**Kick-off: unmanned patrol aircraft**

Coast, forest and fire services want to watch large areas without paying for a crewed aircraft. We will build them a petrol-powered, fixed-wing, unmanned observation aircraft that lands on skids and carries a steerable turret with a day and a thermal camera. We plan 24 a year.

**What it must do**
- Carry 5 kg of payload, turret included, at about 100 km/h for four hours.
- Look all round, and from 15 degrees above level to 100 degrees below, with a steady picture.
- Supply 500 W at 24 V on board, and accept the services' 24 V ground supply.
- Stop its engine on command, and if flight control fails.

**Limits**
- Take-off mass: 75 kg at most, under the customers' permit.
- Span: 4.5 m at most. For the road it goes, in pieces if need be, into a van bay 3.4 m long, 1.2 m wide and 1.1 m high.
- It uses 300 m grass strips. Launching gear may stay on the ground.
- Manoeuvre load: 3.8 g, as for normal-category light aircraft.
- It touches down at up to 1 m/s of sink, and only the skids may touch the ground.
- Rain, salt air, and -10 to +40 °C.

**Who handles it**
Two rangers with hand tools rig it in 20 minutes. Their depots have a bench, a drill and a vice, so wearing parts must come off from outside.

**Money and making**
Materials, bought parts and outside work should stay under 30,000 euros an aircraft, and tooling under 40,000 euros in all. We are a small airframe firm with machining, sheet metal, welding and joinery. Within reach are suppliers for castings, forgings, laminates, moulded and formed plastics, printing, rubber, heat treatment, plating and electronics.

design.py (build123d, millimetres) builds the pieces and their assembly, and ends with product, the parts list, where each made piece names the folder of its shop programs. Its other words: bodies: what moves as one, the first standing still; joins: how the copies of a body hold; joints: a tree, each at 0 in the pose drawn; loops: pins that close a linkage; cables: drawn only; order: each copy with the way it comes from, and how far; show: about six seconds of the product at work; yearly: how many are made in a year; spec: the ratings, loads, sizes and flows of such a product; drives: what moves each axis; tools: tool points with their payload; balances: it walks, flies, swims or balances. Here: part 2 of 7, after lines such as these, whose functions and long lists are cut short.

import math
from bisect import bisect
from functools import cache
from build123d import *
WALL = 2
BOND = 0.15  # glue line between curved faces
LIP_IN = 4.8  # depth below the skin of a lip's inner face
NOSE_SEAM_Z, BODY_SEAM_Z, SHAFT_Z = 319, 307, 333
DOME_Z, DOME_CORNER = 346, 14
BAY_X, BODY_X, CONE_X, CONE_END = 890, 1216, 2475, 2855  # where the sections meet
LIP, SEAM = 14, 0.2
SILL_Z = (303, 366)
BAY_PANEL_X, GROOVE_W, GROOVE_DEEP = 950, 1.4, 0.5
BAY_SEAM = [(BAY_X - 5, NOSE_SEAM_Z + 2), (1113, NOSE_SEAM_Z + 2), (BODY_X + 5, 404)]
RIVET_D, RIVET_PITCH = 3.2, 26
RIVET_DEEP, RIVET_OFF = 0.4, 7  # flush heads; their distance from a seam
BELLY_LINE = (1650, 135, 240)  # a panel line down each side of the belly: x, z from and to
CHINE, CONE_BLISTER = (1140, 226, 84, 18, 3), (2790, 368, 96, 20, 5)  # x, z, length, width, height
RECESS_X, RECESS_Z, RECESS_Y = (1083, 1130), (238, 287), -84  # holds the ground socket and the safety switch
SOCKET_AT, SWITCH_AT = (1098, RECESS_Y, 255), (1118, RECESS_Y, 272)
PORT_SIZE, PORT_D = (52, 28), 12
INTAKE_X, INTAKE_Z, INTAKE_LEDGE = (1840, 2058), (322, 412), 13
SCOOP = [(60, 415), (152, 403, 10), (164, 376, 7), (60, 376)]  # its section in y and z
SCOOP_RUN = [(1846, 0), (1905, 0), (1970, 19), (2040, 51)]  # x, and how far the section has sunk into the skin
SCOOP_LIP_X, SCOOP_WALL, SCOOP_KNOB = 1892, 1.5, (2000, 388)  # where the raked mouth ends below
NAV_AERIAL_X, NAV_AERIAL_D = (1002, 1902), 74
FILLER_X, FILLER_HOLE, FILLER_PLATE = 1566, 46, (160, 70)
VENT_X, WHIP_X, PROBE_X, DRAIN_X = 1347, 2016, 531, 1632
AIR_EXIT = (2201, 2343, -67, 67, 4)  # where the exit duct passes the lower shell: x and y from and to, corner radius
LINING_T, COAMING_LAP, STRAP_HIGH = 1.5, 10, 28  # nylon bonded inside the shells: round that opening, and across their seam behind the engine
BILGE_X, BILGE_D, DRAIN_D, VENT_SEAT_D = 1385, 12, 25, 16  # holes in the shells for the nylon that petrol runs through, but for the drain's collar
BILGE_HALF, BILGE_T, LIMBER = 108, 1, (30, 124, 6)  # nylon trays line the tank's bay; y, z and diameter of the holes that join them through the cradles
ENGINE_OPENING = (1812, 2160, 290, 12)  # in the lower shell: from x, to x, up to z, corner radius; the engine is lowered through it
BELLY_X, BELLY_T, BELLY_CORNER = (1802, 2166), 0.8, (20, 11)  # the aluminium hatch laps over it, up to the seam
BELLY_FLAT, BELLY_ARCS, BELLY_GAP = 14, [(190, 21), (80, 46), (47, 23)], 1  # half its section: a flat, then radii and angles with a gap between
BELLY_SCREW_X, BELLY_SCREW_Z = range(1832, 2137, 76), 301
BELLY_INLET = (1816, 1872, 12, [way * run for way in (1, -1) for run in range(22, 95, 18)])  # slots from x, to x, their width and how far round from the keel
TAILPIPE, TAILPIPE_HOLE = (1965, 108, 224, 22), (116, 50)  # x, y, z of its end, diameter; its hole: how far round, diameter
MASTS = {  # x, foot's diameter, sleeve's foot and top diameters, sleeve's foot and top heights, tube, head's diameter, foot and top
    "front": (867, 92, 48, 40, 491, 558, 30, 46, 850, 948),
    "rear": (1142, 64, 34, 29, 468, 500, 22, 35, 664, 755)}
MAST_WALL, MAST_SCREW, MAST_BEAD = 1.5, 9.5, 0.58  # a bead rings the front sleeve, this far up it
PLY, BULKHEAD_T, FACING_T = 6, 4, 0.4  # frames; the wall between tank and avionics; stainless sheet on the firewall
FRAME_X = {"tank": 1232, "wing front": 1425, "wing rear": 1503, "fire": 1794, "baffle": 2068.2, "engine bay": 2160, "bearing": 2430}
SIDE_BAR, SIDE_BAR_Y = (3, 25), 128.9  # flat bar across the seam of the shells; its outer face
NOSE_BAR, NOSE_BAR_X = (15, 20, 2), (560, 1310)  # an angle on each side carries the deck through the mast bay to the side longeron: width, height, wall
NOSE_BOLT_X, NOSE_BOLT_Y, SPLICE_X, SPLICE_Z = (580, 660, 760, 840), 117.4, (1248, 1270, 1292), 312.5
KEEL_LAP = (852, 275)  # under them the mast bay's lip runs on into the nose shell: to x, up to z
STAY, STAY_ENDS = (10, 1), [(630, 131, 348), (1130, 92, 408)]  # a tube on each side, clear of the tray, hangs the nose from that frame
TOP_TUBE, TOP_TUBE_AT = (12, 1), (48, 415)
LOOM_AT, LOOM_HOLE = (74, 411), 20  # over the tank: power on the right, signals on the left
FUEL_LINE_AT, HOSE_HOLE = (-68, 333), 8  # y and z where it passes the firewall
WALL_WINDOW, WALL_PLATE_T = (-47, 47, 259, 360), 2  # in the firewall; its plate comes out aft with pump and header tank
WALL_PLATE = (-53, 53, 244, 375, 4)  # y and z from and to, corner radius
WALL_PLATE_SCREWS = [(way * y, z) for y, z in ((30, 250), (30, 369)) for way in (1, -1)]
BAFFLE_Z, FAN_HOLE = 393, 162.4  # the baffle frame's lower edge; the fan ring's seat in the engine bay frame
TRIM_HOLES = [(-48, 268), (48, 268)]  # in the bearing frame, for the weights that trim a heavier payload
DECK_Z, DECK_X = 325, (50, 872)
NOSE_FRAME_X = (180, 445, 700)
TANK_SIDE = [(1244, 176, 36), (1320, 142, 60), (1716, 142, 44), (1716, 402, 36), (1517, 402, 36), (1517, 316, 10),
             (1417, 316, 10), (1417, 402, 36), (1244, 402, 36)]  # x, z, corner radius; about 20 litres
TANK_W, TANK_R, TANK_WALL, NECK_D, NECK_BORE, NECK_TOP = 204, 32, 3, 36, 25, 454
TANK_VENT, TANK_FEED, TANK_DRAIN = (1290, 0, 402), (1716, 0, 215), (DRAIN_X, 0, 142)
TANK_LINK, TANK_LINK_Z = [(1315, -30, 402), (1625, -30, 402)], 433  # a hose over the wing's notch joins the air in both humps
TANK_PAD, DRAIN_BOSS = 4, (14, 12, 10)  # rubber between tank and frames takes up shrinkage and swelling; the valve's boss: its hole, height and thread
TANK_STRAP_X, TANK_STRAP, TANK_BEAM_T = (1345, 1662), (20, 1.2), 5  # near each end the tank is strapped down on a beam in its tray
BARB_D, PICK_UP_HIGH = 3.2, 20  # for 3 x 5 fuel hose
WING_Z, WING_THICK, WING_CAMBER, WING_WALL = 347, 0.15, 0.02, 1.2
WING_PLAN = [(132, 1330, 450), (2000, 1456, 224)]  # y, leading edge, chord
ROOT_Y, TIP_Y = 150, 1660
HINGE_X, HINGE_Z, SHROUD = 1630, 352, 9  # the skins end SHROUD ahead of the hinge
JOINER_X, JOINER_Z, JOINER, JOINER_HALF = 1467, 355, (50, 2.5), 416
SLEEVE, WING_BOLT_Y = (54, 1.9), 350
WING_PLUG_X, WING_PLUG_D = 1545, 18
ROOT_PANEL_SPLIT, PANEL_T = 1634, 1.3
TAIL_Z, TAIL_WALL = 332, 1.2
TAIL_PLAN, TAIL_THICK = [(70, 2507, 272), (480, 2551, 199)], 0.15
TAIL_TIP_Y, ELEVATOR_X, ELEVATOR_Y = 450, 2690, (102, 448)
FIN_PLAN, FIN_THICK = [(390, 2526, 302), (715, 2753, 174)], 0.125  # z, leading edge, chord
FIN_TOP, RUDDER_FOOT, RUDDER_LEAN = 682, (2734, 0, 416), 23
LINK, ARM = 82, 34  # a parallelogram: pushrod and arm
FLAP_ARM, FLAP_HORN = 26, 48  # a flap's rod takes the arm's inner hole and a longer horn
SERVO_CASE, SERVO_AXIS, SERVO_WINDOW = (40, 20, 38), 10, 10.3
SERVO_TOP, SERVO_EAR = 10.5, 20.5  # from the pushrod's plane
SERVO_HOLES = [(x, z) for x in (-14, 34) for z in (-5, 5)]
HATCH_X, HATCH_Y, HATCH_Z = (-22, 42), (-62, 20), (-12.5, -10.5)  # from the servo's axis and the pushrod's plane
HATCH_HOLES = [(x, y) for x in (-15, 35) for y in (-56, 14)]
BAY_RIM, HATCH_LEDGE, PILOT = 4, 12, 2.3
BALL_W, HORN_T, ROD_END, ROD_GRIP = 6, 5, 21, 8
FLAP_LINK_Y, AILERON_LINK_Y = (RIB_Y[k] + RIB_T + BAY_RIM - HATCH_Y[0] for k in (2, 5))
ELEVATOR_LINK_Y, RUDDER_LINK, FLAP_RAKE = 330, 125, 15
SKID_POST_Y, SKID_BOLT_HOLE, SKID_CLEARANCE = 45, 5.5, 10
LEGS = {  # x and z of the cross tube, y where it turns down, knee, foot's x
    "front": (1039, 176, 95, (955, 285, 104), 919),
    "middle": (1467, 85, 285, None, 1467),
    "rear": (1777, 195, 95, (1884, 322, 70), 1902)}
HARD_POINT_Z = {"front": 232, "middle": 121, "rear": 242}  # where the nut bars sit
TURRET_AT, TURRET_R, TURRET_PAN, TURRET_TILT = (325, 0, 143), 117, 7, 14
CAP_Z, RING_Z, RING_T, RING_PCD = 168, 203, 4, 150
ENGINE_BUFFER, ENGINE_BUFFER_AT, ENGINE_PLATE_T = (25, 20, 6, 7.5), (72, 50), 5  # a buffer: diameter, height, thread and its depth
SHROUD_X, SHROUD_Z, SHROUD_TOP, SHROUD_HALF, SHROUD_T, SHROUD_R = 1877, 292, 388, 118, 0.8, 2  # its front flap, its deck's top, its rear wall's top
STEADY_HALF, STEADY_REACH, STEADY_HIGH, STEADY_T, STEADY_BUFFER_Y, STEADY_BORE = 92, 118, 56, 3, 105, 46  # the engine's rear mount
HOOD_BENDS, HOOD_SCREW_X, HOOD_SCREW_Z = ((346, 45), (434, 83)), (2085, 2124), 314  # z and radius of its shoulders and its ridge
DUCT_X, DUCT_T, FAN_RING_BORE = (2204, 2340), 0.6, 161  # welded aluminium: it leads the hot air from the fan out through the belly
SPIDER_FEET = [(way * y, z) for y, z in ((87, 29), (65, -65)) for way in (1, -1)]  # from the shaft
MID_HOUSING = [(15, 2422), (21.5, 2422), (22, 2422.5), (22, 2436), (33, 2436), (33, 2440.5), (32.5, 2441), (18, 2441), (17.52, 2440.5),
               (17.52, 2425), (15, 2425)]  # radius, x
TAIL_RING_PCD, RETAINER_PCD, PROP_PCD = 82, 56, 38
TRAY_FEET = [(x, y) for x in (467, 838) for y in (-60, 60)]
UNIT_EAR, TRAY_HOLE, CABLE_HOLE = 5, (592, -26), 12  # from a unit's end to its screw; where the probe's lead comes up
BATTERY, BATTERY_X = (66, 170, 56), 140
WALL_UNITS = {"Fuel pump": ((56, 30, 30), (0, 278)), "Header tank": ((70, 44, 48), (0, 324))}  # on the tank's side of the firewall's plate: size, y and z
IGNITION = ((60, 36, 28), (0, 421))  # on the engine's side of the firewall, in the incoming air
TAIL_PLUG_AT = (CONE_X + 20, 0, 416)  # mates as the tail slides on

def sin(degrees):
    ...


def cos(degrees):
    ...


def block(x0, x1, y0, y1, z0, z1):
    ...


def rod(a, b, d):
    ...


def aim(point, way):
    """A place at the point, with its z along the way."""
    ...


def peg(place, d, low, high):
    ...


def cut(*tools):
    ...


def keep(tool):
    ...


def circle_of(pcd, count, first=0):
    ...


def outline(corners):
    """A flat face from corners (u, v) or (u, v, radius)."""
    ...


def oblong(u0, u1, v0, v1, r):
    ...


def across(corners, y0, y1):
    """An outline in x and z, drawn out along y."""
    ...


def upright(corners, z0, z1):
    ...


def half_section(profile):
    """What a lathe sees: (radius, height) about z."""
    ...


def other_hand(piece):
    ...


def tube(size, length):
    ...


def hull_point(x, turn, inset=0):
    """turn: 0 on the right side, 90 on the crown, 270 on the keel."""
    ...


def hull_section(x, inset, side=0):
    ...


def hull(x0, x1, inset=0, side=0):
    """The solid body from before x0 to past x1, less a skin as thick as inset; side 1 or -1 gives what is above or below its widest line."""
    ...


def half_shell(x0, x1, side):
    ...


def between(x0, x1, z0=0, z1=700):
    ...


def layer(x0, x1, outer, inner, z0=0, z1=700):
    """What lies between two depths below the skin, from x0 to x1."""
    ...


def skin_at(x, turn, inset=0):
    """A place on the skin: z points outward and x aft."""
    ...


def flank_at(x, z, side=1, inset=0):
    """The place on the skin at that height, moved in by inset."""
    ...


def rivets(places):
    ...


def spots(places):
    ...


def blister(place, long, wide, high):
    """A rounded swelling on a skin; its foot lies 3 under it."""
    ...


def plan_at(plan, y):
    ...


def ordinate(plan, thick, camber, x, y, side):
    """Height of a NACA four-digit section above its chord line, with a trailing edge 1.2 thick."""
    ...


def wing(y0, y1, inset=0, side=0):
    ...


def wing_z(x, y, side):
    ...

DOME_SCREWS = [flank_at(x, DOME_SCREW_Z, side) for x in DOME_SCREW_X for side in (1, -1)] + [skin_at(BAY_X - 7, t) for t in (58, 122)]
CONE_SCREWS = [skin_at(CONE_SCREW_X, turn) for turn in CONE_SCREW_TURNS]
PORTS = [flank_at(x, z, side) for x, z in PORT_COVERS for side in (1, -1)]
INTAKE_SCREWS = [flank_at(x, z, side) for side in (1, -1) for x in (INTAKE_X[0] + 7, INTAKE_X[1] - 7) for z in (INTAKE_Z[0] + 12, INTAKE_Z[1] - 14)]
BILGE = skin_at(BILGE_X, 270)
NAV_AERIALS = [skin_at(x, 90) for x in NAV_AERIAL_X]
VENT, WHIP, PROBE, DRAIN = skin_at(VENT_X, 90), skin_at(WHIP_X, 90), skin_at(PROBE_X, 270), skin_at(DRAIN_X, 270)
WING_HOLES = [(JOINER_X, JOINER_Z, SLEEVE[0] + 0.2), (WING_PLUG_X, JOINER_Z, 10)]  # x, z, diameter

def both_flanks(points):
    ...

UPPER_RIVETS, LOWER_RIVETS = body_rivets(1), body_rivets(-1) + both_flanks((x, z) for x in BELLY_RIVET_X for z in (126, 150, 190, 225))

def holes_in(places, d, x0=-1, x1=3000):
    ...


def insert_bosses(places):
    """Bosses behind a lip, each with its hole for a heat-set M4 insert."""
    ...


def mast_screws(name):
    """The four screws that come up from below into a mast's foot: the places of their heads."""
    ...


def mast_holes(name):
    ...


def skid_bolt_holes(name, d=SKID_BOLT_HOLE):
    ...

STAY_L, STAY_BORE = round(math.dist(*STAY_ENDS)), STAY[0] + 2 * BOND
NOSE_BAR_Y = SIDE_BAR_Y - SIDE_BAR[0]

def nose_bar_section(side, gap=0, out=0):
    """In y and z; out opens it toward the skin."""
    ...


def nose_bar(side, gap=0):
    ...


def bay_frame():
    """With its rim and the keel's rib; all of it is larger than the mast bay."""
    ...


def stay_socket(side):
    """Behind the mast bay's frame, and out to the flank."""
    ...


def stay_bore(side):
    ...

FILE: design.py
def make_mast_bay():
    x0, x1, (keel_x, keel_z) = BAY_X - LIP, BODY_X + LIP, KEEL_LAP
    (rx0, rx1), (rz0, rz1) = RECESS_X, RECESS_Z
    strip = [(x, z - GROOVE_W / 2) for x, z in BAY_SEAM] + [(x, z + GROOVE_W / 2) for x, z in BAY_SEAM[::-1]]
    frame = bay_frame()
    with BuildPart() as part:
        add(hull(x0, x1, 0) & between(BAY_X, BODY_X))
        lines = across(strip, -200, 200) + between(BAY_PANEL_X - GROOVE_W / 2, BAY_PANEL_X + GROOVE_W / 2)
        cut(lines - hull(x0, x1, GROOVE_DEEP))
        add(hull(x0, x1, WALL + BOND) & between(keel_x, x1))
        cut(between(keel_x - 1, x0, z0=keel_z))
        add([hull(x0, x1, -0.8) & across(oblong(rx0 - 3, rx1 + 3, rz0 - 3, rz1 + 3, 9), -200, RECESS_Y + 1)])  # the recess's rim
        add([blister(place, *CHINE[2:]) for place in both_flanks([CHINE[:2]])])
        x, z = mast_screws("rear")[0][0] + MAST_SCREW, mast_screws("rear")[0][2]
        solid = [across(oblong(rx0 - 2, rx1 + 2, rz0 - 2, rz1 + 2, 8), -200, RECESS_Y + 3),
                 block(LEGS["front"][0] - 16, LEGS["front"][0] + 16, -82, 82, 150, HARD_POINT_Z["front"]),
                 rod((x, 0, z), (x, 0, z + 30), 46), frame, stay_socket(1), stay_socket(-1)]
        room = hull(x0, x1, WALL) & between(BAY_X + 12, BODY_X - 12)
        cut(room.cut(*solid))
        cut(hull(x0, x1, LIP_IN) & between(keel_x - 1, BAY_X + 13), hull(x0, x1, LIP_IN) & between(BODY_X - 13, x1 + 1))
        cut(block(x0 - 1, BAY_X + 0.01, -26, 26, 400, 600))  # clears the front mast's backing plate
        cut(nose_bar(1, BOND), nose_bar(-1, BOND), stay_bore(1), stay_bore(-1))
        insert_bosses(DOME_SCREWS[-2:])
        cut(across(oblong(rx0, rx1, rz0, rz1, 6), -200, RECESS_Y))
        cut(peg(aim(SOCKET_AT, (0, 1, 0)), 12.3, -1, 5), peg(aim(SWITCH_AT, (0, 1, 0)), 6.3, -1, 5))
        cut(*mast_holes("rear"), *skid_bolt_holes("front"), *holes_in(PORTS, PORT_D, BAY_X, BODY_X), *holes_in(NAV_AERIALS[:1], 14))
        cut(*rivets(skin_at(x, turn + 7) for x in (BAY_PANEL_X + 7, BODY_X - 7) for turn in range(0, 360, 18)))
        cut(*rivets(both_flanks((BAY_X + RIVET_OFF, z) for z in range(DOME_Z - 10, 450, RIVET_PITCH))))
        cut(*rivets(both_flanks([(x, NOSE_SEAM_Z - RIVET_OFF) for x in range(BAY_X + 16, 1113, RIVET_PITCH)] + [(1140, 333), (1165, 352), (1190, 371)])))
        cut(*rivets(flank_at(x, z, -1) for x in (rx0 - 8, rx1 + 8) for z in (rz0 + 2, (rz0 + rz1) / 2, rz1 + 2)))
    return part.part


def intake_outline(grow):
    return oblong(INTAKE_X[0] - grow, INTAKE_X[1] + grow, INTAKE_Z[0] - grow, INTAKE_Z[1] + grow, max(14 + grow, 4))


def make_upper_shell():
    with BuildPart() as part:
        add(half_shell(BODY_X + SEAM, CONE_X - SEAM, 1))
        keep(between(BODY_X, CONE_X, z0=BODY_SEAM_Z + BOND))
        cut(across(intake_outline(0.4), -200, 200), *[rod((x, -200, z), (x, 200, z), d) for x, z, d in WING_HOLES])
        cut(rod((FILLER_X, 0, 400), (FILLER_X, 0, 500), FILLER_HOLE), *holes_in(NAV_AERIALS[1:], 14), *holes_in([WHIP], 8))
        cut(*holes_in([VENT], VENT_SEAT_D), *spots(UPPER_RIVETS))
    return part.part


def belly_bends():
    """The right half of the hatch's inner face: y, z, heading and length from the keel where each arc starts, and where the upright edge does."""
    rows = [(BELLY_FLAT, hull_point(BELLY_X[0], 270).Z - 0.1, 0, BELLY_FLAT)]
    for r, angle in BELLY_ARCS:
        y, z, way, run = rows[-1]
        end, gap = way + angle, BELLY_GAP * (len(rows) < len(BELLY_ARCS))
        rows.append((y + r * (sin(end) - sin(way)) + gap * cos(end), z + r * (cos(way) - cos(end)) + gap * sin(end), end,
                     run + math.radians(angle) * (r + BELLY_T / 2) + gap))
    return rows


def belly_at(x, run):
    """A place on the hatch's inner face, that far round from the keel toward the right: z points outward and x aft."""
    rows, side = belly_bends(), 1 if run >= 0 else -1
    y, z, way = min(abs(run), BELLY_FLAT), rows[0][1], 0
    for (y0, z0, way0, start), (r, angle) in zip(rows, BELLY_ARCS):
        if abs(run) >= start:
            way = way0 + min(math.degrees((abs(run) - start) / (r + BELLY_T / 2)), angle)
            y, z = y0 + r * (sin(way) - sin(way0)), z0 + r * (cos(way0) - cos(way))
    return Location(Plane((x, side * y, z), x_dir=(1, 0, 0), z_dir=(0, side * sin(way), -cos(way))))


BELLY_SIDE = belly_bends()[-1][0]
BELLY_SCREWS = [aim((x, side * (BELLY_SIDE + BELLY_T), BELLY_SCREW_Z), (0, side, 0)) for x in BELLY_SCREW_X for side in (1, -1)]


def make_lower_shell():
    x, low, high = BELLY_LINE
    with BuildPart() as part:
        add(half_shell(BODY_X + SEAM, CONE_X - SEAM, -1))
        cut(between(x - GROOVE_W / 2, x + GROOVE_W / 2, low, high) - hull(x - 5, x + 5, RIVET_DEEP))
        cut(upright(oblong(*AIR_EXIT), 150, 300))
        cut(*skid_bolt_holes("middle", SKID_CLEARANCE), *skid_bolt_holes("rear", SKID_CLEARANCE))
        cut(across(oblong(*ENGINE_OPENING[:2], 150, *ENGINE_OPENING[2:]), -200, 200))
        cut(*holes_in(PORTS, PORT_D, BODY_X), *holes_in([DRAIN], DRAIN_D), *holes_in([BILGE], BILGE_D), *holes_in(BELLY_SCREWS, 4.5), *spots(LOWER_RIVETS))
    return part.part


def make_exit_coaming():
    """Lines the opening in the lower shell, so that the hot duct touches nylon only."""
    def opening(grow):
        x0, x1, y0, y1, r = AIR_EXIT
        return upright(oblong(x0 - grow, x1 + grow, y0 - grow, y1 + grow, r + grow), 150, 300)
    x0, x1, inner = AIR_EXIT[0] - 20, AIR_EXIT[1] + 20, WALL + BOND + LINING_T
    with BuildPart() as part:
        add(hull(x0, x1, 0) & opening(-BOND))
        add(hull(x0, x1, WALL + BOND) & opening(COAMING_LAP))
        cut(hull(x0, x1, inner))
        cut(Solid.extrude(Plane.YZ.offset(DUCT_X[0] - 0.1) * duct_face(-0.1, 200), (DUCT_X[1] - DUCT_X[0] + 0.2, 0, 0)))
    return part.part


@cache
def make_right_seam_strap():
    """Laps both shells where the side longeron has ended."""
    x0, x1 = FRAME_X["engine bay"] + PLY + SEAM, FRAME_X["bearing"] - SEAM
    with BuildPart() as part:
        add(hull(x0, x1, WALL + BOND) & block(x0, x1, 0, 200, BODY_SEAM_Z - STRAP_HIGH / 2, BODY_SEAM_Z + STRAP_HIGH / 2))
        cut(hull(x0, x1, WALL + BOND + LINING_T))
    return part.part


def make_left_seam_strap():
    return other_hand(make_right_seam_strap())


def make_belly_hatch():
    """Rolled aluminium under the silencer, with slots that let cooling air in. Screwed to both side longerons, it carries load like the shell."""
    def side(out):
        rows, edges = belly_bends(), []
        last = Vector(0, rows[0][1] - out)
        for (y, z, way, _), (r, angle) in zip(rows, BELLY_ARCS):
            arc = [Vector(y - r * sin(way) + (r + out) * sin(turn), z + r * cos(way) - (r + out) * cos(turn)) for turn in (way, way + angle / 2, way + angle)]
            edges += [Edge.make_line(last, arc[0]), Edge.make_three_point_arc(*arc)]
            last = arc[-1]
        return edges + [Edge.make_line(last, (last.X, BODY_SEAM_Z))]
    (x0, x1), (back, down), (front, rear, wide, runs) = BELLY_X, BELLY_CORNER, BELLY_INLET
    inner, outer = side(0), side(BELLY_T)
    with BuildPart() as part:
        with BuildSketch(Plane.YZ.offset(x0)):
            add(Face(Wire(inner + outer + [Edge.make_line(inner[k] @ -k, outer[k] @ -k) for k in (0, -1)])))
            mirror(about=Plane.YZ)
        extrude(amount=x1 - x0)
        cut(across([(x0, BODY_SEAM_Z - down), (x0 + back, BODY_SEAM_Z), (x0, BODY_SEAM_Z)], -200, 200))  # clears the root fairings
        cut(*[belly_at(0, run) * upright(oblong(front, rear, -wide / 2, wide / 2, wide / 2 - 0.5), -3, 3) for run in runs])
        cut(peg(belly_at(TAILPIPE[0], TAILPIPE_HOLE[0]), TAILPIPE_HOLE[1], -10, 3), *holes_in(BELLY_SCREWS, 4.5))
    return part.part


TAILPIPE_PORT = belly_at(TAILPIPE[0], TAILPIPE_HOLE[0])


def make_tailpipe_boot():
    """A rim that grips the hatch, and a thin web that hugs the pipe and follows the engine. The hatch's inner face lies on z = 0."""
    def sheet(low, high, d):
        curve = BELLY_ARCS[1][0]
        outer, inner = (rod((-d, 0, -curve), (d, 0, -curve), 2 * (curve + z)) for z in (high, low))
        return (outer - inner) & peg(Pos(), d, -20, 5)
    hole, (x, y, end, d) = TAILPIPE_HOLE[1], TAILPIPE
    with BuildPart() as part:
        add(sheet(-1.5, BELLY_T + 1.5, hole + 5))
        cut(sheet(0, BELLY_T, hole + 8) - peg(Pos(), hole + 0.4, -20, 5), sheet(-0.4, 4, hole - 8))
        cut(TAILPIPE_PORT.inverse() * rod((x, y, end), (x, y, SHROUD_Z), d - 0.4))
    return part.part


def intake_layer(outer, inner, grow):
    return layer(INTAKE_X[0] - 20, INTAKE_X[1] + 20, outer, inner) & across(intake_outline(grow), 0, 200)


@cache
def make_right_intake_hatch():
    """A flush cover with a scoop that opens forward. The spark plugs are changed through its opening."""
    def scoop(wall):
        section = outline(SCOOP).outer_wire()
        return Solid.make_loft([Plane.YZ.offset(x) * Pos(-sunk, 0) * (section.offset_2d(-wall) if wall else section) for x, sunk in SCOOP_RUN])
    x0, x1, top, foot = INTAKE_X[0] - 20, INTAKE_X[1] + 20, SCOOP[0][1], SCOOP[-1][1]
    with BuildPart() as part:
        add(hull(x0, x1, 0) & across(intake_outline(0), 0, 200))
        add(scoop(0) & across([(SCOOP_RUN[0][0], top + 1), (SCOOP_LIP_X, foot - 1), (x1, foot - 1), (x1, top + 1)], 0, 200))
        add(blister(flank_at(*SCOOP_KNOB), 24, 13, 12))
        cut(hull(x0, x1, WALL))
        cut(scoop(SCOOP_WALL) - (hull(x0, x1, 0.05) & between(x0, SCOOP_LIP_X + 4)))
        cut(*holes_in(INTAKE_SCREWS[:4], 3.3))
    return part.part


@cache
def make_right_intake_frame():
    with BuildPart() as part:
        add(intake_layer(WALL + BOND, LIP_IN, 10) & block(0, 3000, 0, 200, INTAKE_Z[0] + 1, 500))
        cut(across(intake_outline(-INTAKE_LEDGE), 0, 200))
        add([peg(place, 8, -11, -LIP_IN + 1) for place in INTAKE_SCREWS[:4]])
        cut(*[peg(place, PILOT, -12, 0) for place in INTAKE_SCREWS[:4]])
    return part.part


def make_left_intake_hatch():
    return other_hand(make_right_intake_hatch())


def make_left_intake_frame():
    return other_hand(make_right_intake_frame())


def make_port_cover():
    """Blanks off a spare sensor port; its back is hollowed to the skin's curve."""
    (long, high), curve = PORT_SIZE, 130
    with BuildPart() as part:
        add(rod((-long, 0, -curve + 0.1), (long, 0, -curve + 0.1), 2 * curve + 2.6))
        cut(rod((-long, 0, -curve + 0.8), (long, 0, -curve + 0.8), 2 * curve - 0.6))
        keep(upright(oblong(-long / 2, long / 2, -high / 2, high / 2, 6), -3, 3))
        add([peg(Pos(), PORT_D - 0.1, -4, 1), upright(oblong(-20, 20, -5, 5, 3), 0.05, 1)])  # spigot, and the pad that is bonded
        add([upright(oblong(-19, 19, v - 2, v + 2, 1.5), 0.9, 2.2) for v in (-6, 6)])  # ribs
    return part.part


def make_filler_plate():
    long, wide = FILLER_PLATE
    with BuildPart() as part:
        add(layer(FILLER_X - long, FILLER_X + long, -PANEL_T, -BOND))
        keep(upright(oblong(FILLER_X - long / 2, FILLER_X + long / 2, -wide / 2, wide / 2, 25), 400, 500))
        add([peg(skin_at(FILLER_X + way * (long / 2 - 12), 90), 16, 0.6, 4) for way in (1, -1)])
        cut(rod((FILLER_X, 0, 400), (FILLER_X, 0, 500), FILLER_HOLE))
    return part.part


def mast_foot(name):
    x, flange, low_d, top_d, low, top, shaft = MASTS[name][:7]
    seat = skin_at(x, 90)
    with BuildPart() as part:
        flare = [(0, -12), (flange / 2, -12), (flange / 2, 3.5), (low_d / 2 + 4, 7), (low_d / 2 - 2, 10), (0, 10)]
        add(seat * Solid.revolve(half_section(flare), 360, Axis.Z))
        sleeve = [(0, seat.position.Z - 8), (low_d / 2 - 1, seat.position.Z - 8), (low_d / 2 - 1, low), (low_d / 2, low), (top_d / 2, top),
                  (shaft / 2 + 3, top), (shaft / 2 + 3, top + 4), (shaft / 2 + 2, top + 4), (shaft / 2 + 2, top + 12), (0, top + 12)]
        add(Pos(x, 0, 0) * Solid.revolve(half_section(sleeve), 360, Axis.Z))
        rows = [(0.4, (55, 125, 235, 305)), (0.15, (90, 270)), (0.75, (90, 270))] if name == "front" else [(0.6, range(30, 390, 60))]
        heads = [Pos(x, 0, low + up * (top - low)) * Rot(0, 0, turn) * aim(((low_d + up * (top_d - low_d)) / 2, 0, 0), (1, 0, 0)) for up, turns in rows for turn in turns]
        add([peg(place, 4.5, -2, 1.2) for place in heads])
        if name == "front":
            add(Pos(x, 0, low + MAST_BEAD * (top - low)) * Solid.make_torus((low_d + MAST_BEAD * (top_d - low_d)) / 2 - 0.5, 1.5))
        cut(hull(x - 60, x + 60, -BOND))
        cut(rod((x, 0, low + 6), (x, 0, top + 13), shaft + 0.2), rod((x, 0, 400), (x, 0, top), 9))
        cut(*[peg(Pos(*p), PILOT, 0, 22) for p in mast_screws(name)])
    return part.part


def make_front_mast_foot():
    return mast_foot("front")


def make_rear_mast_foot():
    return mast_foot("rear")


def make_mast_backing_plate():
    """A pad for the mast's screws, on an arch that spreads its load over the dome."""
    x, z = MASTS["front"][0], mast_screws("front")[0][2]
    with BuildPart() as part:
        add(upright(oblong(x - 64, x + 8, -64, 64, 20), z - 30, z + 40) - hull(x - 80, x + 60, WALL + 5))
        extrude(Plane.XY.offset(z) * outline(oblong(x - 22, x + 20, -23, 23, 6)), amount=20)
        keep(hull(x - 80, x + 60, WALL + BOND))
        cut(*mast_holes("front"))
    return part.part


def mast_length(name):
    return MASTS[name][8] - MASTS[name][4] - 6


def make_front_mast():
    return tube((MASTS["front"][6], MAST_WALL), mast_length("front"))


def make_rear_mast():
    return tube((MASTS["rear"][6], MAST_WALL), mast_length("rear"))


def mast_aerial(name):
    shaft, head, low, top = MASTS[name][6:]
    plug, r, seam = shaft / 2 - MAST_WALL - 0.05, head / 2, 14
    with BuildPart() as part:
        revolve(half_section([(0, -20), (plug, -20), (plug, 0), (shaft / 2 + 1.5, 0), (shaft / 2 + 2, 6), (r, seam),
                              (r - GROOVE_DEEP, seam), (r - GROOVE_DEEP, seam + GROOVE_W), (r, seam + GROOVE_W), (r, top - low - 4), (r + 0.6, top - low - 4),
                              (r + 0.6, top - low, 2), (0, top - low)]), Axis.Z)
        add([peg(aim((*p, seam + 4), (*p, 0)), 3.5, -1, 0.8) for p in circle_of(head, 8, 22.5)])
    return part.part


def stub(profile):
    """A small bought fitting, round about z, with the skin at z = 0."""
    with BuildPart() as part:
        revolve(half_section(profile), Axis.Z)
    return part.part


def make_nav_aerial():
    r = NAV_AERIAL_D / 2
    return stub([(0, -10), (6.95, -10), (6.95, 0.2), (r, 0.2), (r, 2), (r - 14, 7, 20), (0, 7)])


def make_tank_vent():
    r = BARB_D / 2
    return stub([(0, -10), (r, -10), (r, -3), (3.98, -3), (3.98, 0.05), (10, 0.05), (10, 1.5), (6, 1.5), (6, 5), (11, 5), (11, 8, 1), (0, 8)])


def make_vent_seat():
    """Keeps the vent, and what it breathes out, off the edge of the shell's hole."""
    with BuildPart() as part:
        add(layer(VENT_X - 20, VENT_X + 20, WALL + BOND, WALL + BOND + LINING_T) & peg(VENT, VENT_SEAT_D + 12, -8, 0))
        add(peg(VENT, VENT_SEAT_D - 0.2, -3, 0))
        cut(peg(VENT, 8.1, -8, 1))
    return part.part


def make_stub_aerial():
    return stub([(0, -8), (3.98, -8), (3.98, 0.05), (8, 0.05), (8, 0.8), (3, 3), (3, 15, 1), (0, 15)])


def make_temperature_probe():
    return stub([(0, -8), (3.98, -8), (3.98, 0.05), (6, 0.05), (6, 0.8), (3.5, 2), (3.5, 9), (2.5, 9), (2.5, 15, 1), (0, 15)])


def make_drain_valve():
    """Screwed into the tank's boss, on a seal under its shoulder. It hangs free in the tray's collar, and a hexagon key changes it from outside."""
    (_, seat, d), end = DRAIN_BOSS, TANK_DRAIN[2] - DRAIN.position.Z + 3
    with BuildPart() as part:
        revolve(half_section([(0, seat), (3, seat), (3, seat - 10), (d / 2, seat - 10), (d / 2, seat), (7, seat), (7, end, 1), (0, end)]), Axis.Z)
        with BuildSketch(Plane.XY.offset(end)):
            RegularPolygon(3, 6, major_radius=False)
        extrude(amount=-5, mode=Mode.SUBTRACT)
    return part.part


# ================================================================ frames
def frame_face(name, inset=WALL + BOND):
    """The inside of the skin at a frame's narrower face, laid flat: y across, z up."""
    x = FRAME_X.get(name, name)
    x = min((x, x + PLY), key=lambda at: Face(hull_section(at, inset)).area)
    return Plane.YZ.offset(x).to_local_coords(Face(hull_section(x, inset)))


def plate(face, thick, holes=(), windows=()):
    """A flat piece on z = 0, less round holes (u, v, diameter) and windows (corners)."""
    with BuildPart() as part:
        extrude(face, amount=thick, dir=(0, 0, 1))
        for u, v, d in holes:
            with Locations((u, v, thick)):
                Hole(d / 2)
        for corners in windows:
            extrude(outline(corners), amount=thick, mode=Mode.SUBTRACT)
    return part.part


def frame_holes(side_bars=True, top_tubes=True, looms=True):
    holes = [(side * y, z, d) for side in (1, -1) for (y, z), d, wanted in ((TOP_TUBE_AT, TOP_TUBE[0] + 0.2, top_tubes), (LOOM_AT, LOOM_HOLE, looms)) if wanted]
    y, half = SIDE_BAR_Y - SIDE_BAR[0] - 0.1, SIDE_BAR[1] / 2 + 0.15
    return holes, [oblong(side * y, side * 150, BODY_SEAM_Z - half, BODY_SEAM_Z + half, 0) for side in (1, -1) if side_bars]


def make_tank_frame():
    """Closed, so that no vapour reaches the avionics."""
    holes, notches = frame_holes()
    return plate(frame_face("tank"), BULKHEAD_T, holes, notches + [nose_bar_section(side, BOND, 20) for side in (1, -1)])


def make_tank_cradle():
    half, floor = TANK_W / 2 + TANK_PAD, TANK_SIDE[1][1] - TANK_PAD
    limber = [(way * LIMBER[0], *LIMBER[1:]) for way in (1, -1)]
    return plate(frame_face("wing front"), PLY, limber, frame_holes()[1] + [oblong(-half, half, floor, 600, TANK_R + TANK_PAD), oblong(-200, 200, TANK_SIDE[5][1] + 14, 600, 0)])


def make_wing_frame():
    floor, step, half = TANK_SIDE[5][1] + TANK_PAD, TANK_SIDE[5][1] + 14, TANK_W / 2 + TANK_PAD
    below = [(-200, 0), (200, 0), (200, step), (half, step), (half, floor), (-half, floor), (-half, step), (-200, step)]
    return plate(frame_face("wing front"), PLY, frame_holes()[0] + [(TANK_LINK[0][1], TANK_LINK_Z, HOSE_HOLE)], [below, oblong(-60, 60, 345, 395, 20)])


def make_cradle_pad():
    """Lines the cradle's slot; the tank squeezes it by a tenth."""
    def slot(grow):
        return oblong(-TANK_W / 2 - grow, TANK_W / 2 + grow, TANK_SIDE[1][1] - grow, 600, TANK_R + grow)
    return plate(outline(slot(TANK_PAD)), PLY, [], [slot(-TANK_PAD / 10), oblong(-200, 200, TANK_SIDE[5][1] - TANK_R, 700, 0)])


def make_saddle_pad():
    top, half = TANK_SIDE[5][1] + TANK_PAD, TANK_W / 2 - TANK_R
    return plate(outline(oblong(-half, half, top - 1.1 * TANK_PAD, top, 0)), PLY)


def make_sleeve_bearer():
    x0, x1 = FRAME_X["wing front"] + PLY, FRAME_X["wing rear"]
    return plate(outline(oblong(x0, x1, JOINER_Z - 36, JOINER_Z + 36, 0)), PLY, [(JOINER_X, JOINER_Z, SLEEVE[0] + 0.2)])


def unit_screws(size, at):
    return [(at[0] + way * (size[0] / 2 + UNIT_EAR), at[1]) for way in (1, -1)]


BUFFERS = [(sy * ENGINE_BUFFER_AT[0], SHAFT_Z + sz * ENGINE_BUFFER_AT[1]) for sy in (1, -1) for sz in (1, -1)]
STEADY_BUFFERS = [(way * STEADY_BUFFER_Y, SHAFT_Z) for way in (1, -1)]
WALL_SCREWS = [p for size, at in WALL_UNITS.values() for p in unit_screws(size, at)]


IGNITION_SCREWS = unit_screws(*IGNITION)


def firewall(thick, pilot):
    holes, notches = frame_holes()
    holes += [(*p, 6.6) for p in BUFFERS] + [(*p, pilot) for p in WALL_PLATE_SCREWS + IGNITION_SCREWS] + [(*FUEL_LINE_AT, HOSE_HOLE)]
    return plate(frame_face("fire"), thick, holes, notches + [oblong(*WALL_WINDOW, 4)])


def make_firewall():
    return firewall(PLY, PILOT)


def make_firewall_facing():
    return firewall(FACING_T, 3.4)


def make_firewall_plate():
    return plate(outline(oblong(*WALL_PLATE)), WALL_PLATE_T, [(*p, 3.4) for p in WALL_SCREWS + WALL_PLATE_SCREWS])


def make_baffle_frame():
    """An arch over the shroud's rear wall: the longerons and leads pass it, and the cooling air can't."""
    return plate(frame_face("baffle"), PLY, frame_holes()[0], [oblong(-200, 200, 0, BAFFLE_Z, 0)])


def make_engine_bay_frame():
    holes, notches = frame_holes()
    return plate(frame_face("engine bay"), PLY, holes + [(*p, 6.6) for p in STEADY_BUFFERS] + [(y, SHAFT_Z + z, 5) for y, z in SPIDER_FEET] + [(0, SHAFT_Z, FAN_HOLE)], notches)

def make_bearing_frame():
    holes = frame_holes(looms=False)[0] + [(0, SHAFT_Z, 2 * MID_HOUSING[2][0] + 1)] + [(y, SHAFT_Z + z, 3.4) for y, z in circle_of(RETAINER_PCD, 3, 90)]
    return plate(frame_face("bearing"), PLY, holes + [(78, 325, 56), (-78, 325, 56), (0, 264, 46), (0, 404, 44)] + [(*p, 6.6) for p in TRIM_HOLES])


SIDE_BAR_X = (FRAME_X["tank"], FRAME_X["engine bay"] + PLY)
TOP_TUBE_X = (FRAME_X["tank"] - 2, FRAME_X["bearing"] + PLY + 2)


def make_side_longeron():
    with BuildPart() as part:
        Box(SIDE_BAR_X[1] - SIDE_BAR_X[0], *SIDE_BAR, align=(Align.MIN, Align.CENTER, Align.CENTER))
        cut(*[peg(aim((x - SIDE_BAR_X[0], 0, BELLY_SCREW_Z - BODY_SEAM_Z), (0, 1, 0)), 5.4, -5, 5) for x in BELLY_SCREW_X])  # for clinch nuts M4
        cut(*[peg(aim((x - SIDE_BAR_X[0], 0, HOOD_SCREW_Z - BODY_SEAM_Z), (0, 1, 0)), 3, -5, 5) for x in HOOD_SCREW_X])
        cut(*[peg(aim((x - SIDE_BAR_X[0], 0, SPLICE_Z - BODY_SEAM_Z), (0, 1, 0)), 4, -5, 5) for x in SPLICE_X])  # for flush clinch studs M4
    return part.part


@cache
def make_right_nose_longeron():
    with BuildPart() as part:
        add(nose_bar(1))
        cut(*bores([(x, NOSE_BOLT_Y) for x in NOSE_BOLT_X], 4.5, DECK_Z - 5, DECK_Z), *[rod((x, NOSE_BOLT_Y, SPLICE_Z), (x, NOSE_BAR_Y, SPLICE_Z), 4.2) for x in SPLICE_X])
    return part.part


def make_left_nose_longeron():
    return other_hand(make_right_nose_longeron())


def make_nose_stay():
    return tube(STAY, STAY_L)


def make_top_longeron():
    return tube(TOP_TUBE, TOP_TUBE_X[1] - TOP_TUBE_X[0])


def plug_bracket(x0, x1, inset):
    """Hangs from the crown and holds one half of the tail's connector."""
    _, y, z = TAIL_PLUG_AT
    web = Solid.extrude(Plane.YZ.offset(x0) * outline([(y - 12, z - 12, 11), (y + 12, z - 12, 11), (y + 12, 500), (y - 12, 500)]), (x1 - x0, 0, 0))
    return (web & hull(x0, x1, inset)) - rod((x0, y, z), (x1, y, z), WING_PLUG_D + 0.1)


def make_tail_joint_ring():
    x0, x1 = CONE_X - 22, TAIL_PLUG_AT[0]
    with BuildPart() as part:
        add(layer(x0, x1, WALL + BOND, LIP_IN + 1))
        add(plug_bracket(x1 - 10, x1, LIP_IN))
        insert_bosses(CONE_SCREWS)
    return part.part


def bilge_lining(x0, x1):
    """A thin skin on the inside of the belly."""
    inner, outer = (hull(BODY_X + SEAM, CONE_X - SEAM, WALL + BOND + deep, -1) for deep in (BILGE_T, 0))
    return (outer & block(x0, x1, -BILGE_HALF, BILGE_HALF, 0, 280)) - inner


def hard_point(name, x0, x1, lined=False):
    with BuildPart() as part:
        add(block(x0, x1, -76, 76, 90, HARD_POINT_Z[name]))
        if lined:
            add(block(x0, x1, -BILGE_HALF, BILGE_HALF, 90, 280) - hull(x0, x1, WALL + BOND + BILGE_T))
        keep(hull(x0, x1, WALL + BOND))
        cut(*skid_bolt_holes(name))
    return part.part


def make_middle_hard_point():
    return hard_point("middle", FRAME_X["wing front"] + PLY, FRAME_X["wing rear"], lined=True)


def make_rear_hard_point():
    return hard_point("rear", LEGS["rear"][0] - 12, FRAME_X["fire"])


def strap_way(grow):
    """Round the tank's section, and under its beam."""
    shift, floor = grow * sin(22.5) / cos(22.5), TANK_DRAIN[2] - TANK_PAD - TANK_BEAM_T
    half, knee = TANK_W / 2, TANK_DRAIN[2] + TANK_R * (1 - sin(22.5) / cos(22.5))
    right = [(half - knee + floor + shift, floor - grow, 4 + grow), (half + grow, knee - shift, TANK_R + grow), (half + grow, TANK_VENT[2] + grow, TANK_R + grow)]
    return outline(right + [(-y, z, r) for y, z, r in right[::-1]])


def bilge_tray(x0, x1, beam_x, outlet, hole, bore, proud):
    """Keeps petrol off the shell, and leads it out through a spout that stands proud of the skin. The strap runs between the beam's two legs."""
    top, half, span = TANK_DRAIN[2] - TANK_PAD, TANK_STRAP[0] / 2 + 0.5, TANK_W / 2 - TANK_R + 4
    with BuildPart() as part:
        add(bilge_lining(x0 + 0.1, x1 - 0.1))
        legs = [block(beam_x + way * (half + 1), beam_x + way * (half + 3), -span, span, 90, top - 1) for way in (1, -1)]
        add([leg & hull(BODY_X + SEAM, CONE_X - SEAM, WALL + BOND + BILGE_T / 2, -1) for leg in legs])
        extrude(Plane.YZ.offset(beam_x) * (strap_way(-0.05) & outline(oblong(-200, 200, 0, top, 0))), amount=half + PLY, both=True)
        cut(rod((x0, 0, DRAIN.position.Z + 13), (x1, 0, DRAIN.position.Z + 13), 20) & between(beam_x - 20, beam_x + 20) & hull(x0, x1, WALL + BOND + BILGE_T + 0.01))
        add(peg(outlet, hole - 0.3, -WALL - BOND - BILGE_T / 2, proud))
        cut(peg(outlet, bore, -8, proud))
    return part.part


def make_front_bilge_tray():
    return bilge_tray(FRAME_X["tank"] + BULKHEAD_T, FRAME_X["wing front"], TANK_STRAP_X[0], BILGE, BILGE_D, 8, 2)


def make_rear_bilge_tray():
    return bilge_tray(FRAME_X["wing rear"] + PLY, LEGS["rear"][0] - 12, TANK_STRAP_X[1], DRAIN, DRAIN_D, 19, 4)


def make_tank_strap():
    """As it lies, with the buckle on top; about z = 0, with y up."""
    wide, thick = TANK_STRAP
    with BuildPart() as part:
        extrude(strap_way(thick) - strap_way(0), amount=wide / 2, both=True)
        extrude(outline(oblong(-8, 26, TANK_VENT[2] + thick / 2, TANK_VENT[2] + 9, 2)), amount=wide / 2 + 2, both=True)
    return part.part


TURRET_FEET = [(TURRET_AT[0] + x, y) for x, y in circle_of(RING_PCD, 4, 45)]
NOSE_BOLTS = [(x, side * NOSE_BOLT_Y) for side in (1, -1) for x in NOSE_BOLT_X]


def make_deck():
    z = DECK_Z + PLY
    side = [flank_at(x, z, 1, LIP_IN + BOND + 0.1).position for x in (DECK_X[0], 65, 85, 110, 140, 180, 230, 290, 360, 440, 530, 620, 710, 800, DECK_X[1])]
    rims = [Edge.make_spline([(p.X, way * p.Y, 0) for p in side]) for way in (1, -1)]
    face = Face(Wire(rims + [Edge.make_line(rims[0] @ end, rims[1] @ end) for end in (0, 1)]))
    holes = [(TURRET_AT[0], 0, 120)] + [(*p, 4.5) for p in TURRET_FEET + TRAY_FEET + NOSE_BOLTS]
    return plate(face, PLY, holes, [oblong(495, 680, -105, 105, 30), oblong(725, 815, -98, 98, 30), oblong(BATTERY_X - 22, BATTERY_X + 22, -60, 60, 15)])


def nose_frame(x):
    top = SILL_Z[0] - 0.5
    side = flank_at(x, DECK_Z, 1, LIP_IN + 3).position.Y - 2
    above = [(-200, top), (-side, top), (-side, DECK_Z), (side, DECK_Z), (side, top), (200, top), (200, 600), (-200, 600)]
    notches = [oblong(way * (NOSE_BAR_Y - NOSE_BAR[0] - BOND), way * 200, top, 600, 0) for way in (1, -1) if x > NOSE_BAR_X[0]]
    return plate(frame_face(x), PLY, [], [above, oblong(-80, 80, 245, 303, 25)] + notches)


def make_front_nose_frame():
    return nose_frame(NOSE_FRAME_X[0])


def make_middle_nose_frame():
    return nose_frame(NOSE_FRAME_X[1])


def make_rear_nose_frame():
    return nose_frame(NOSE_FRAME_X[2])


TANK_PORTS, DRAIN_PORT = [Pos(TANK_VENT), aim(TANK_FEED, (1, 0, 0))] + [Pos(p) for p in TANK_LINK], aim(TANK_DRAIN, (0, 0, -1))


def tank_body(inset):
    with BuildPart() as part:
        side = Plane.XZ * Face(outline(TANK_SIDE).outer_wire().offset_2d(-inset) if inset else outline(TANK_SIDE).outer_wire())
        extrude(side, amount=TANK_W / 2 - inset, both=True)
        fillet([e for face in part.faces().filter_by(Plane.XZ) for e in face.edges()], TANK_R - inset)
        r, top = NECK_D / 2 - inset, TANK_VENT[2] - inset
        neck = [(0, 380), (r + 14, 380), (r + 14, top), (r, top, 5 + inset), (r, NECK_TOP - inset, 5 - inset), (0, NECK_TOP - inset)]
        add(Pos(FILLER_X, 0, 0) * Solid.revolve(half_section(neck), 360, Axis.Z))
    return part.part


def make_tank():
    with BuildPart() as part:
        add(tank_body(0))
        cut(tank_body(TANK_WALL), peg(Pos(FILLER_X, 0, NECK_TOP), NECK_BORE, -8, 1))
        cut(*[peg(place, 10, -6, 1) for place in TANK_PORTS], peg(DRAIN_PORT, DRAIN_BOSS[0], -6, 1))
    return part.part


def make_filler_cap():
    top = hull_point(FILLER_X, 90).Z + PANEL_T + 0.3 - NECK_TOP
    return stub([(0, -10), (9, -10), (9, 0.1), (16, 0.1), (16, top), (42, top), (42, top + 1.5), (25, top + 4.5, 30), (0, top + 4.5)])


def make_filler_plug():
    """The cap's rubber: squeezed by an eighth in the neck, with a bead behind its wall."""
    r, back = NECK_BORE / 2 + 0.5, -TANK_WALL - 0.4
    return stub([(9, -10), (r - 1.5, -10), (r + 0.6, back), (r, back), (r, 0.1), (9, 0.1)])


def make_tank_fitting():
    """A rubber grommet, squeezed by an eighth in its hole, round a tube with a barb at each end."""
    r, back = BARB_D / 2, -TANK_WALL - 0.2
    return stub([(1, -14), (r, -14), (r, -8), (4.5, -8), (6.3, back), (5.5, back), (5.5, 0), (8, 0), (8, 4), (r, 4), (r, 14), (1, 14)])


def make_drain_bush():
    """Spin-welded by its flange under the tank's floor, which lies on z = 0."""
    hole, high, d = DRAIN_BOSS
    return stub([(d / 2, -TANK_WALL), (hole / 2 - 0.05, -TANK_WALL), (hole / 2 - 0.05, 0), (12, 0), (12, 3), (10, 3), (10, high), (d / 2, high)])


def make_filler_seal():
    """Between the tank's neck and the skin, so that spilt fuel runs off outside. The crown lies on z = 0."""
    r, hole = NECK_D / 2 - 0.6, FILLER_HOLE / 2 + 0.6
    return stub([(r + 1.5, -14), (hole - 2, -14), (hole + 0.6, -3.2), (hole, -3.2), (hole, 0.8), (r + 0.4, 0.8), (r, -4), (r, -11)])


def make_fuel_pick_up():
    return stub([(0, 0), (10, 0, 1), (10, 12, 3), (BARB_D / 2, 12), (BARB_D / 2, PICK_UP_HIGH), (0, PICK_UP_HIGH)])


# ================================================================ servo linkages
RUDDER_HINGE = Location(Plane(RUDDER_FOOT, x_dir=(cos(RUDDER_LEAN), 0, -sin(RUDDER_LEAN)), z_dir=(0, -1, 0)))
ELEVATOR_HINGE, WING_HINGE = Pos(ELEVATOR_X, 0, TAIL_Z), Pos(HINGE_X, 0, HINGE_Z)


def wing_depth(x, y):
    return HINGE_Z - wing_z(HINGE_X + x, abs(y), -1)


def tail_depth(x, y):
    return ordinate(TAIL_PLAN, TAIL_THICK, 0, ELEVATOR_X + x, abs(y), 1)


def fin_depth(x, y):
    point = (RUDDER_HINGE * Pos(x, y, 0)).position
    return ordinate(FIN_PLAN, FIN_THICK, 0, point.X, point.Z, 1)


class Linkage:
    """A servo under its hatch, its arm, a pushrod and the horn. hinge: a place with y along the hinge and the linkage toward -z;
    depth(x, y): how far the skin lies below it; hand: 1 if the servo lies toward -y; rake: how far the horn leans aft."""

    def __init__(self, hinge, y, depth, hand=1, rake=0, arm=ARM, horn=ARM):
        middle = y + hand * sum(HATCH_Y) / 2
        front, rear = (depth(x - LINK, middle) for x in HATCH_X)
        drop = depth(-LINK, middle) + HATCH_Z[0] - 0.3
        self.hand, self.hinge = hand, hinge * Pos(0, y, 0)
        self.axis = Vector(-math.sqrt(LINK ** 2 - drop ** 2), 0, -drop)
        self.bay = self.hinge * Pos(self.axis) * Rot(0, math.degrees(math.atan2(rear - front, HATCH_X[1] - HATCH_X[0])), 0)
        self.reach = Vector(horn * sin(rake), 0, -horn * cos(rake))
        span = self.reach - self.axis
        lean = math.degrees(math.atan2(span.X, -span.Z) - math.acos((arm ** 2 + span.length ** 2 - LINK ** 2) / (2 * arm * span.length)))
        crank = self.axis + Vector(arm * sin(lean), 0, -arm * cos(lean))
        self.arm = self.hinge * Pos(self.axis) * Rot(0, -lean, 0) * Rot(0, 0, 90 - 90 * hand)
        self.case = self.bay * Rot(90 - 90 * hand, 0, 0)
        self.pins = [self.hinge * Pos(crank), self.hinge * Pos(self.reach)]
        way = (self.reach - crank).normalized()
        self.rod_ends = [pin * Location(Plane((0, 0, 0), x_dir=Vector(0, 1, 0).cross(way * s), z_dir=way * s)) for pin, s in zip(self.pins, (-1, 1))]
        self.rod = self.rod_ends[0] * Pos(0, 0, ROD_GRIP - ROD_END)
        self.pin_screws = [pin * aim((0, hand * BALL_W / 2, 0), (0, hand, 0)) for pin in self.pins]
        self.nut = self.pins[1] * aim((0, -hand * (BALL_W / 2 + HORN_T), 0), (0, -hand, 0))
        self.servo_screws = [self.bay * aim((x, hand * (2.5 - SERVO_EAR), z), (0, hand, 0)) for x, z in SERVO_HOLES]
        self.hatch_screws = [self.bay * aim((x, hand * v, HATCH_Z[0]), (0, 0, -1)) for x, v in HATCH_HOLES]

    def horn(self):
        x, z = self.reach.X, self.reach.Z
        lug = across([(-5, -3), (24, -3), (x + 5.5, z - 5.5, 5), (x - 5.5, z - 5.5, 5)], -BALL_W / 2 - HORN_T, -BALL_W / 2)
        return self.hinge * (lug - rod((x, -10, z), (x, 0, z), 3.2))

    def horn_notch(self):
        return self.hinge * block(-24, 0, -BALL_W / 2 - HORN_T - 2, BALL_W / 2 - 3, -45, -2)

    def opening(self, gap, low, high):
        return self.bay * upright(oblong(HATCH_X[0] - gap, HATCH_X[1] + gap, HATCH_Y[0] - gap, HATCH_Y[1] + gap, 4 + gap), low, high)


LINKS = {"right flap": Linkage(WING_HINGE, FLAP_LINK_Y, wing_depth, 1, FLAP_RAKE, FLAP_ARM, FLAP_HORN),
         "right aileron": Linkage(WING_HINGE, AILERON_LINK_Y, wing_depth),
         "right elevator": Linkage(ELEVATOR_HINGE, ELEVATOR_LINK_Y, tail_depth),
         "rudder": Linkage(RUDDER_HINGE, RUDDER_LINK, fin_depth),
         "left flap": Linkage(WING_HINGE, -FLAP_LINK_Y, wing_depth, -1, FLAP_RAKE, FLAP_ARM, FLAP_HORN),
         "left aileron": Linkage(WING_HINGE, -AILERON_LINK_Y, wing_depth, -1),
         "left elevator": Linkage(ELEVATOR_HINGE, -ELEVATOR_LINK_Y, tail_depth, -1)}


def servo_room():
    """The pocket over a hatch and the pilot holes of its screws."""
    pocket = upright(oblong(*HATCH_X, HATCH_Y[0] + HATCH_LEDGE, HATCH_Y[1] - HATCH_LEDGE, 1), HATCH_Z[0] - 3, SERVO_CASE[1] / 2 + 0.7)
    return [pocket] + [rod((x, y, HATCH_Z[0]), (x, y, -1), PILOT) for x, y in HATCH_HOLES]


@cache
def make_right_servo_hatch():
    with BuildPart() as part:
        extrude(Plane.XY.offset(HATCH_Z[0]) * outline(oblong(*HATCH_X, *HATCH_Y, 4)), amount=HATCH_Z[1] - HATCH_Z[0])
        ends = (-SERVO_AXIS - 0.3, SERVO_CASE[0] - SERVO_AXIS + 0.3)
        add([block(x, x + way * 9, -SERVO_EAR - 9, -SERVO_EAR, HATCH_Z[1], 9.5) for x, way in zip(ends, (-1, 1))])
        cut(upright(oblong(-19, 19, -BALL_W / 2 - 5, -BALL_W / 2 + 1, 2), HATCH_Z[0], HATCH_Z[1]))  # the arm's slot
        cut(*[rod((x, -SERVO_EAR - 9, z), (x, -SERVO_EAR, z), PILOT) for x, z in SERVO_HOLES])
        cut(*[rod((x, y, HATCH_Z[0]), (x, y, HATCH_Z[1]), 3.2) for x, y in HATCH_HOLES])
    return part.part


def make_left_servo_hatch():
    return other_hand(make_right_servo_hatch())


def make_servo_frame():
    with BuildPart() as part:
        rim = oblong(HATCH_X[0] - 3, HATCH_X[1] + 3, HATCH_Y[0] - BAY_RIM, HATCH_Y[1] + BAY_RIM, 1)
        extrude(Plane.XY.offset(HATCH_Z[1]) * outline(rim), amount=9.5)
        cut(*servo_room())
    return part.part


def make_servo_case():
    """Output on the y axis, toward +y."""
    long, wide, high = SERVO_CASE
    with BuildPart() as part:
        add(across(oblong(-SERVO_AXIS, long - SERVO_AXIS, -wide / 2, wide / 2, 2), -SERVO_TOP - high, -SERVO_TOP))
        add(across(oblong(-SERVO_AXIS - 7.5, long - SERVO_AXIS + 7.5, -9, 9, 2), -SERVO_EAR, 2.5 - SERVO_EAR))
        cut(*[rod((x, -SERVO_EAR, z), (x, 2.5 - SERVO_EAR, z), 3.2) for x, z in SERVO_HOLES], rod((0, -SERVO_TOP - 8, 0), (0, 0, 0), 6))
    return part.part


def make_servo_arm():
    """The output spline with its clamped aluminium arm, which points to -z."""
    with BuildPart() as part:
        add(across([(-6, 6, 5.5), (6, 6, 5.5), (4, -ARM - 4, 3.5), (-4, -ARM - 4, 3.5)], -BALL_W / 2 - 4, -BALL_W / 2))
        add([rod((0, -SERVO_TOP + 0.2, 0), (0, -BALL_W / 2 - 1, 0), 10), rod((0, -SERVO_TOP - 7.9, 0), (0, -SERVO_TOP + 1, 0), 5.9)])
        cut(*[rod((0, -10, -reach), (0, 0, -reach), 3) for reach in (FLAP_ARM, ARM)])
    return part.part


def make_rod_end():
    """Female rod end M3: the ball's bore along y, the shank toward -z."""
    with BuildPart() as part:
        with BuildSketch(Plane.XY.offset(-ROD_END)):
            Circle(3.25)
        extrude(amount=12)
        with BuildSketch(Plane.XZ):
            Circle(6)
            with Locations((0, -6)):
                Rectangle(6, 8)
        extrude(amount=2.25, both=True)
        Sphere(4, rotation=(90, 0, 0), mode=Mode.SUBTRACT)
        cut(rod((0, 0, -ROD_END), (0, 0, 10 - ROD_END), 3))
    return part.part


def make_rod_end_ball():
    with BuildPart() as part:
        Sphere(3.97, rotation=(90, 0, 0))
        keep(block(-5, 5, -BALL_W / 2, BALL_W / 2, -5, 5))
        cut(rod((0, -4, 0), (0, 4, 0), 3.02))
    return part.part


# ================================================================ wing, drawn on the right
def wing_skin(side):
    trimmed = block(0, HINGE_X - SHROUD, 0, TIP_Y - SEAM, WING_Z + side * SEAM / 2, WING_Z + side * 100)
    return (wing(ROOT_Y, TIP_Y, 0, side) & trimmed) - wing(ROOT_Y - 1, TIP_Y + 1, WING_WALL, side)


@cache
def make_right_upper_skin():
    with BuildPart() as part:
        add(wing_skin(1))
    return part.part


def servo_openings():
    """Outlines in x and y of what is routed out of the lower skin."""
    out = []
    for link in (LINKS["right flap"], LINKS["right aileron"]):
        a, b = ((link.bay * Pos(x, y, HATCH_Z[0] + 1)).position for x, y in zip(HATCH_X, HATCH_Y))
        y = link.hinge.position.Y - (BALL_W + HORN_T) / 2
        out += [oblong(a.X - 0.6, b.X + 0.6, a.Y - 0.5, b.Y + 0.5, 4.5), oblong(HINGE_X - 22, HINGE_X + 2, y - 5, y + 5, 4.5)]
    return out


@cache
def make_right_lower_skin():
    with BuildPart() as part:
        add(wing_skin(-1))
        cut(*[upright(corners, 300, WING_Z - 1) for corners in servo_openings()])
        cut(rod((JOINER_X, WING_BOLT_Y, 300), (JOINER_X, WING_BOLT_Y, WING_Z - 1), 14))
    return part.part


def make_left_upper_skin():
    return other_hand(make_right_upper_skin())


def make_left_lower_skin():
    return other_hand(make_right_lower_skin())


def leading_edge(hand):
    """A place on the leading edge at the root, with y along the edge and z pointing forward."""
    a, b = (Vector(plan_at(WING_PLAN, y)[0], hand * y, WING_Z) for y in (ROOT_Y, TIP_Y))
    return Location(Plane(a, x_dir=(0, 0, 1), z_dir=(b - a).cross(Vector(0, 0, -hand))))


def nose_zone(deep):
    """What lies ahead of a line that far behind the leading edge."""
    edge = [(plan_at(WING_PLAN, y)[0] + deep, y) for y in (ROOT_Y, TIP_Y - SEAM)]
    return upright(edge + [(0, y) for _, y in edge[::-1]], 300, 400)
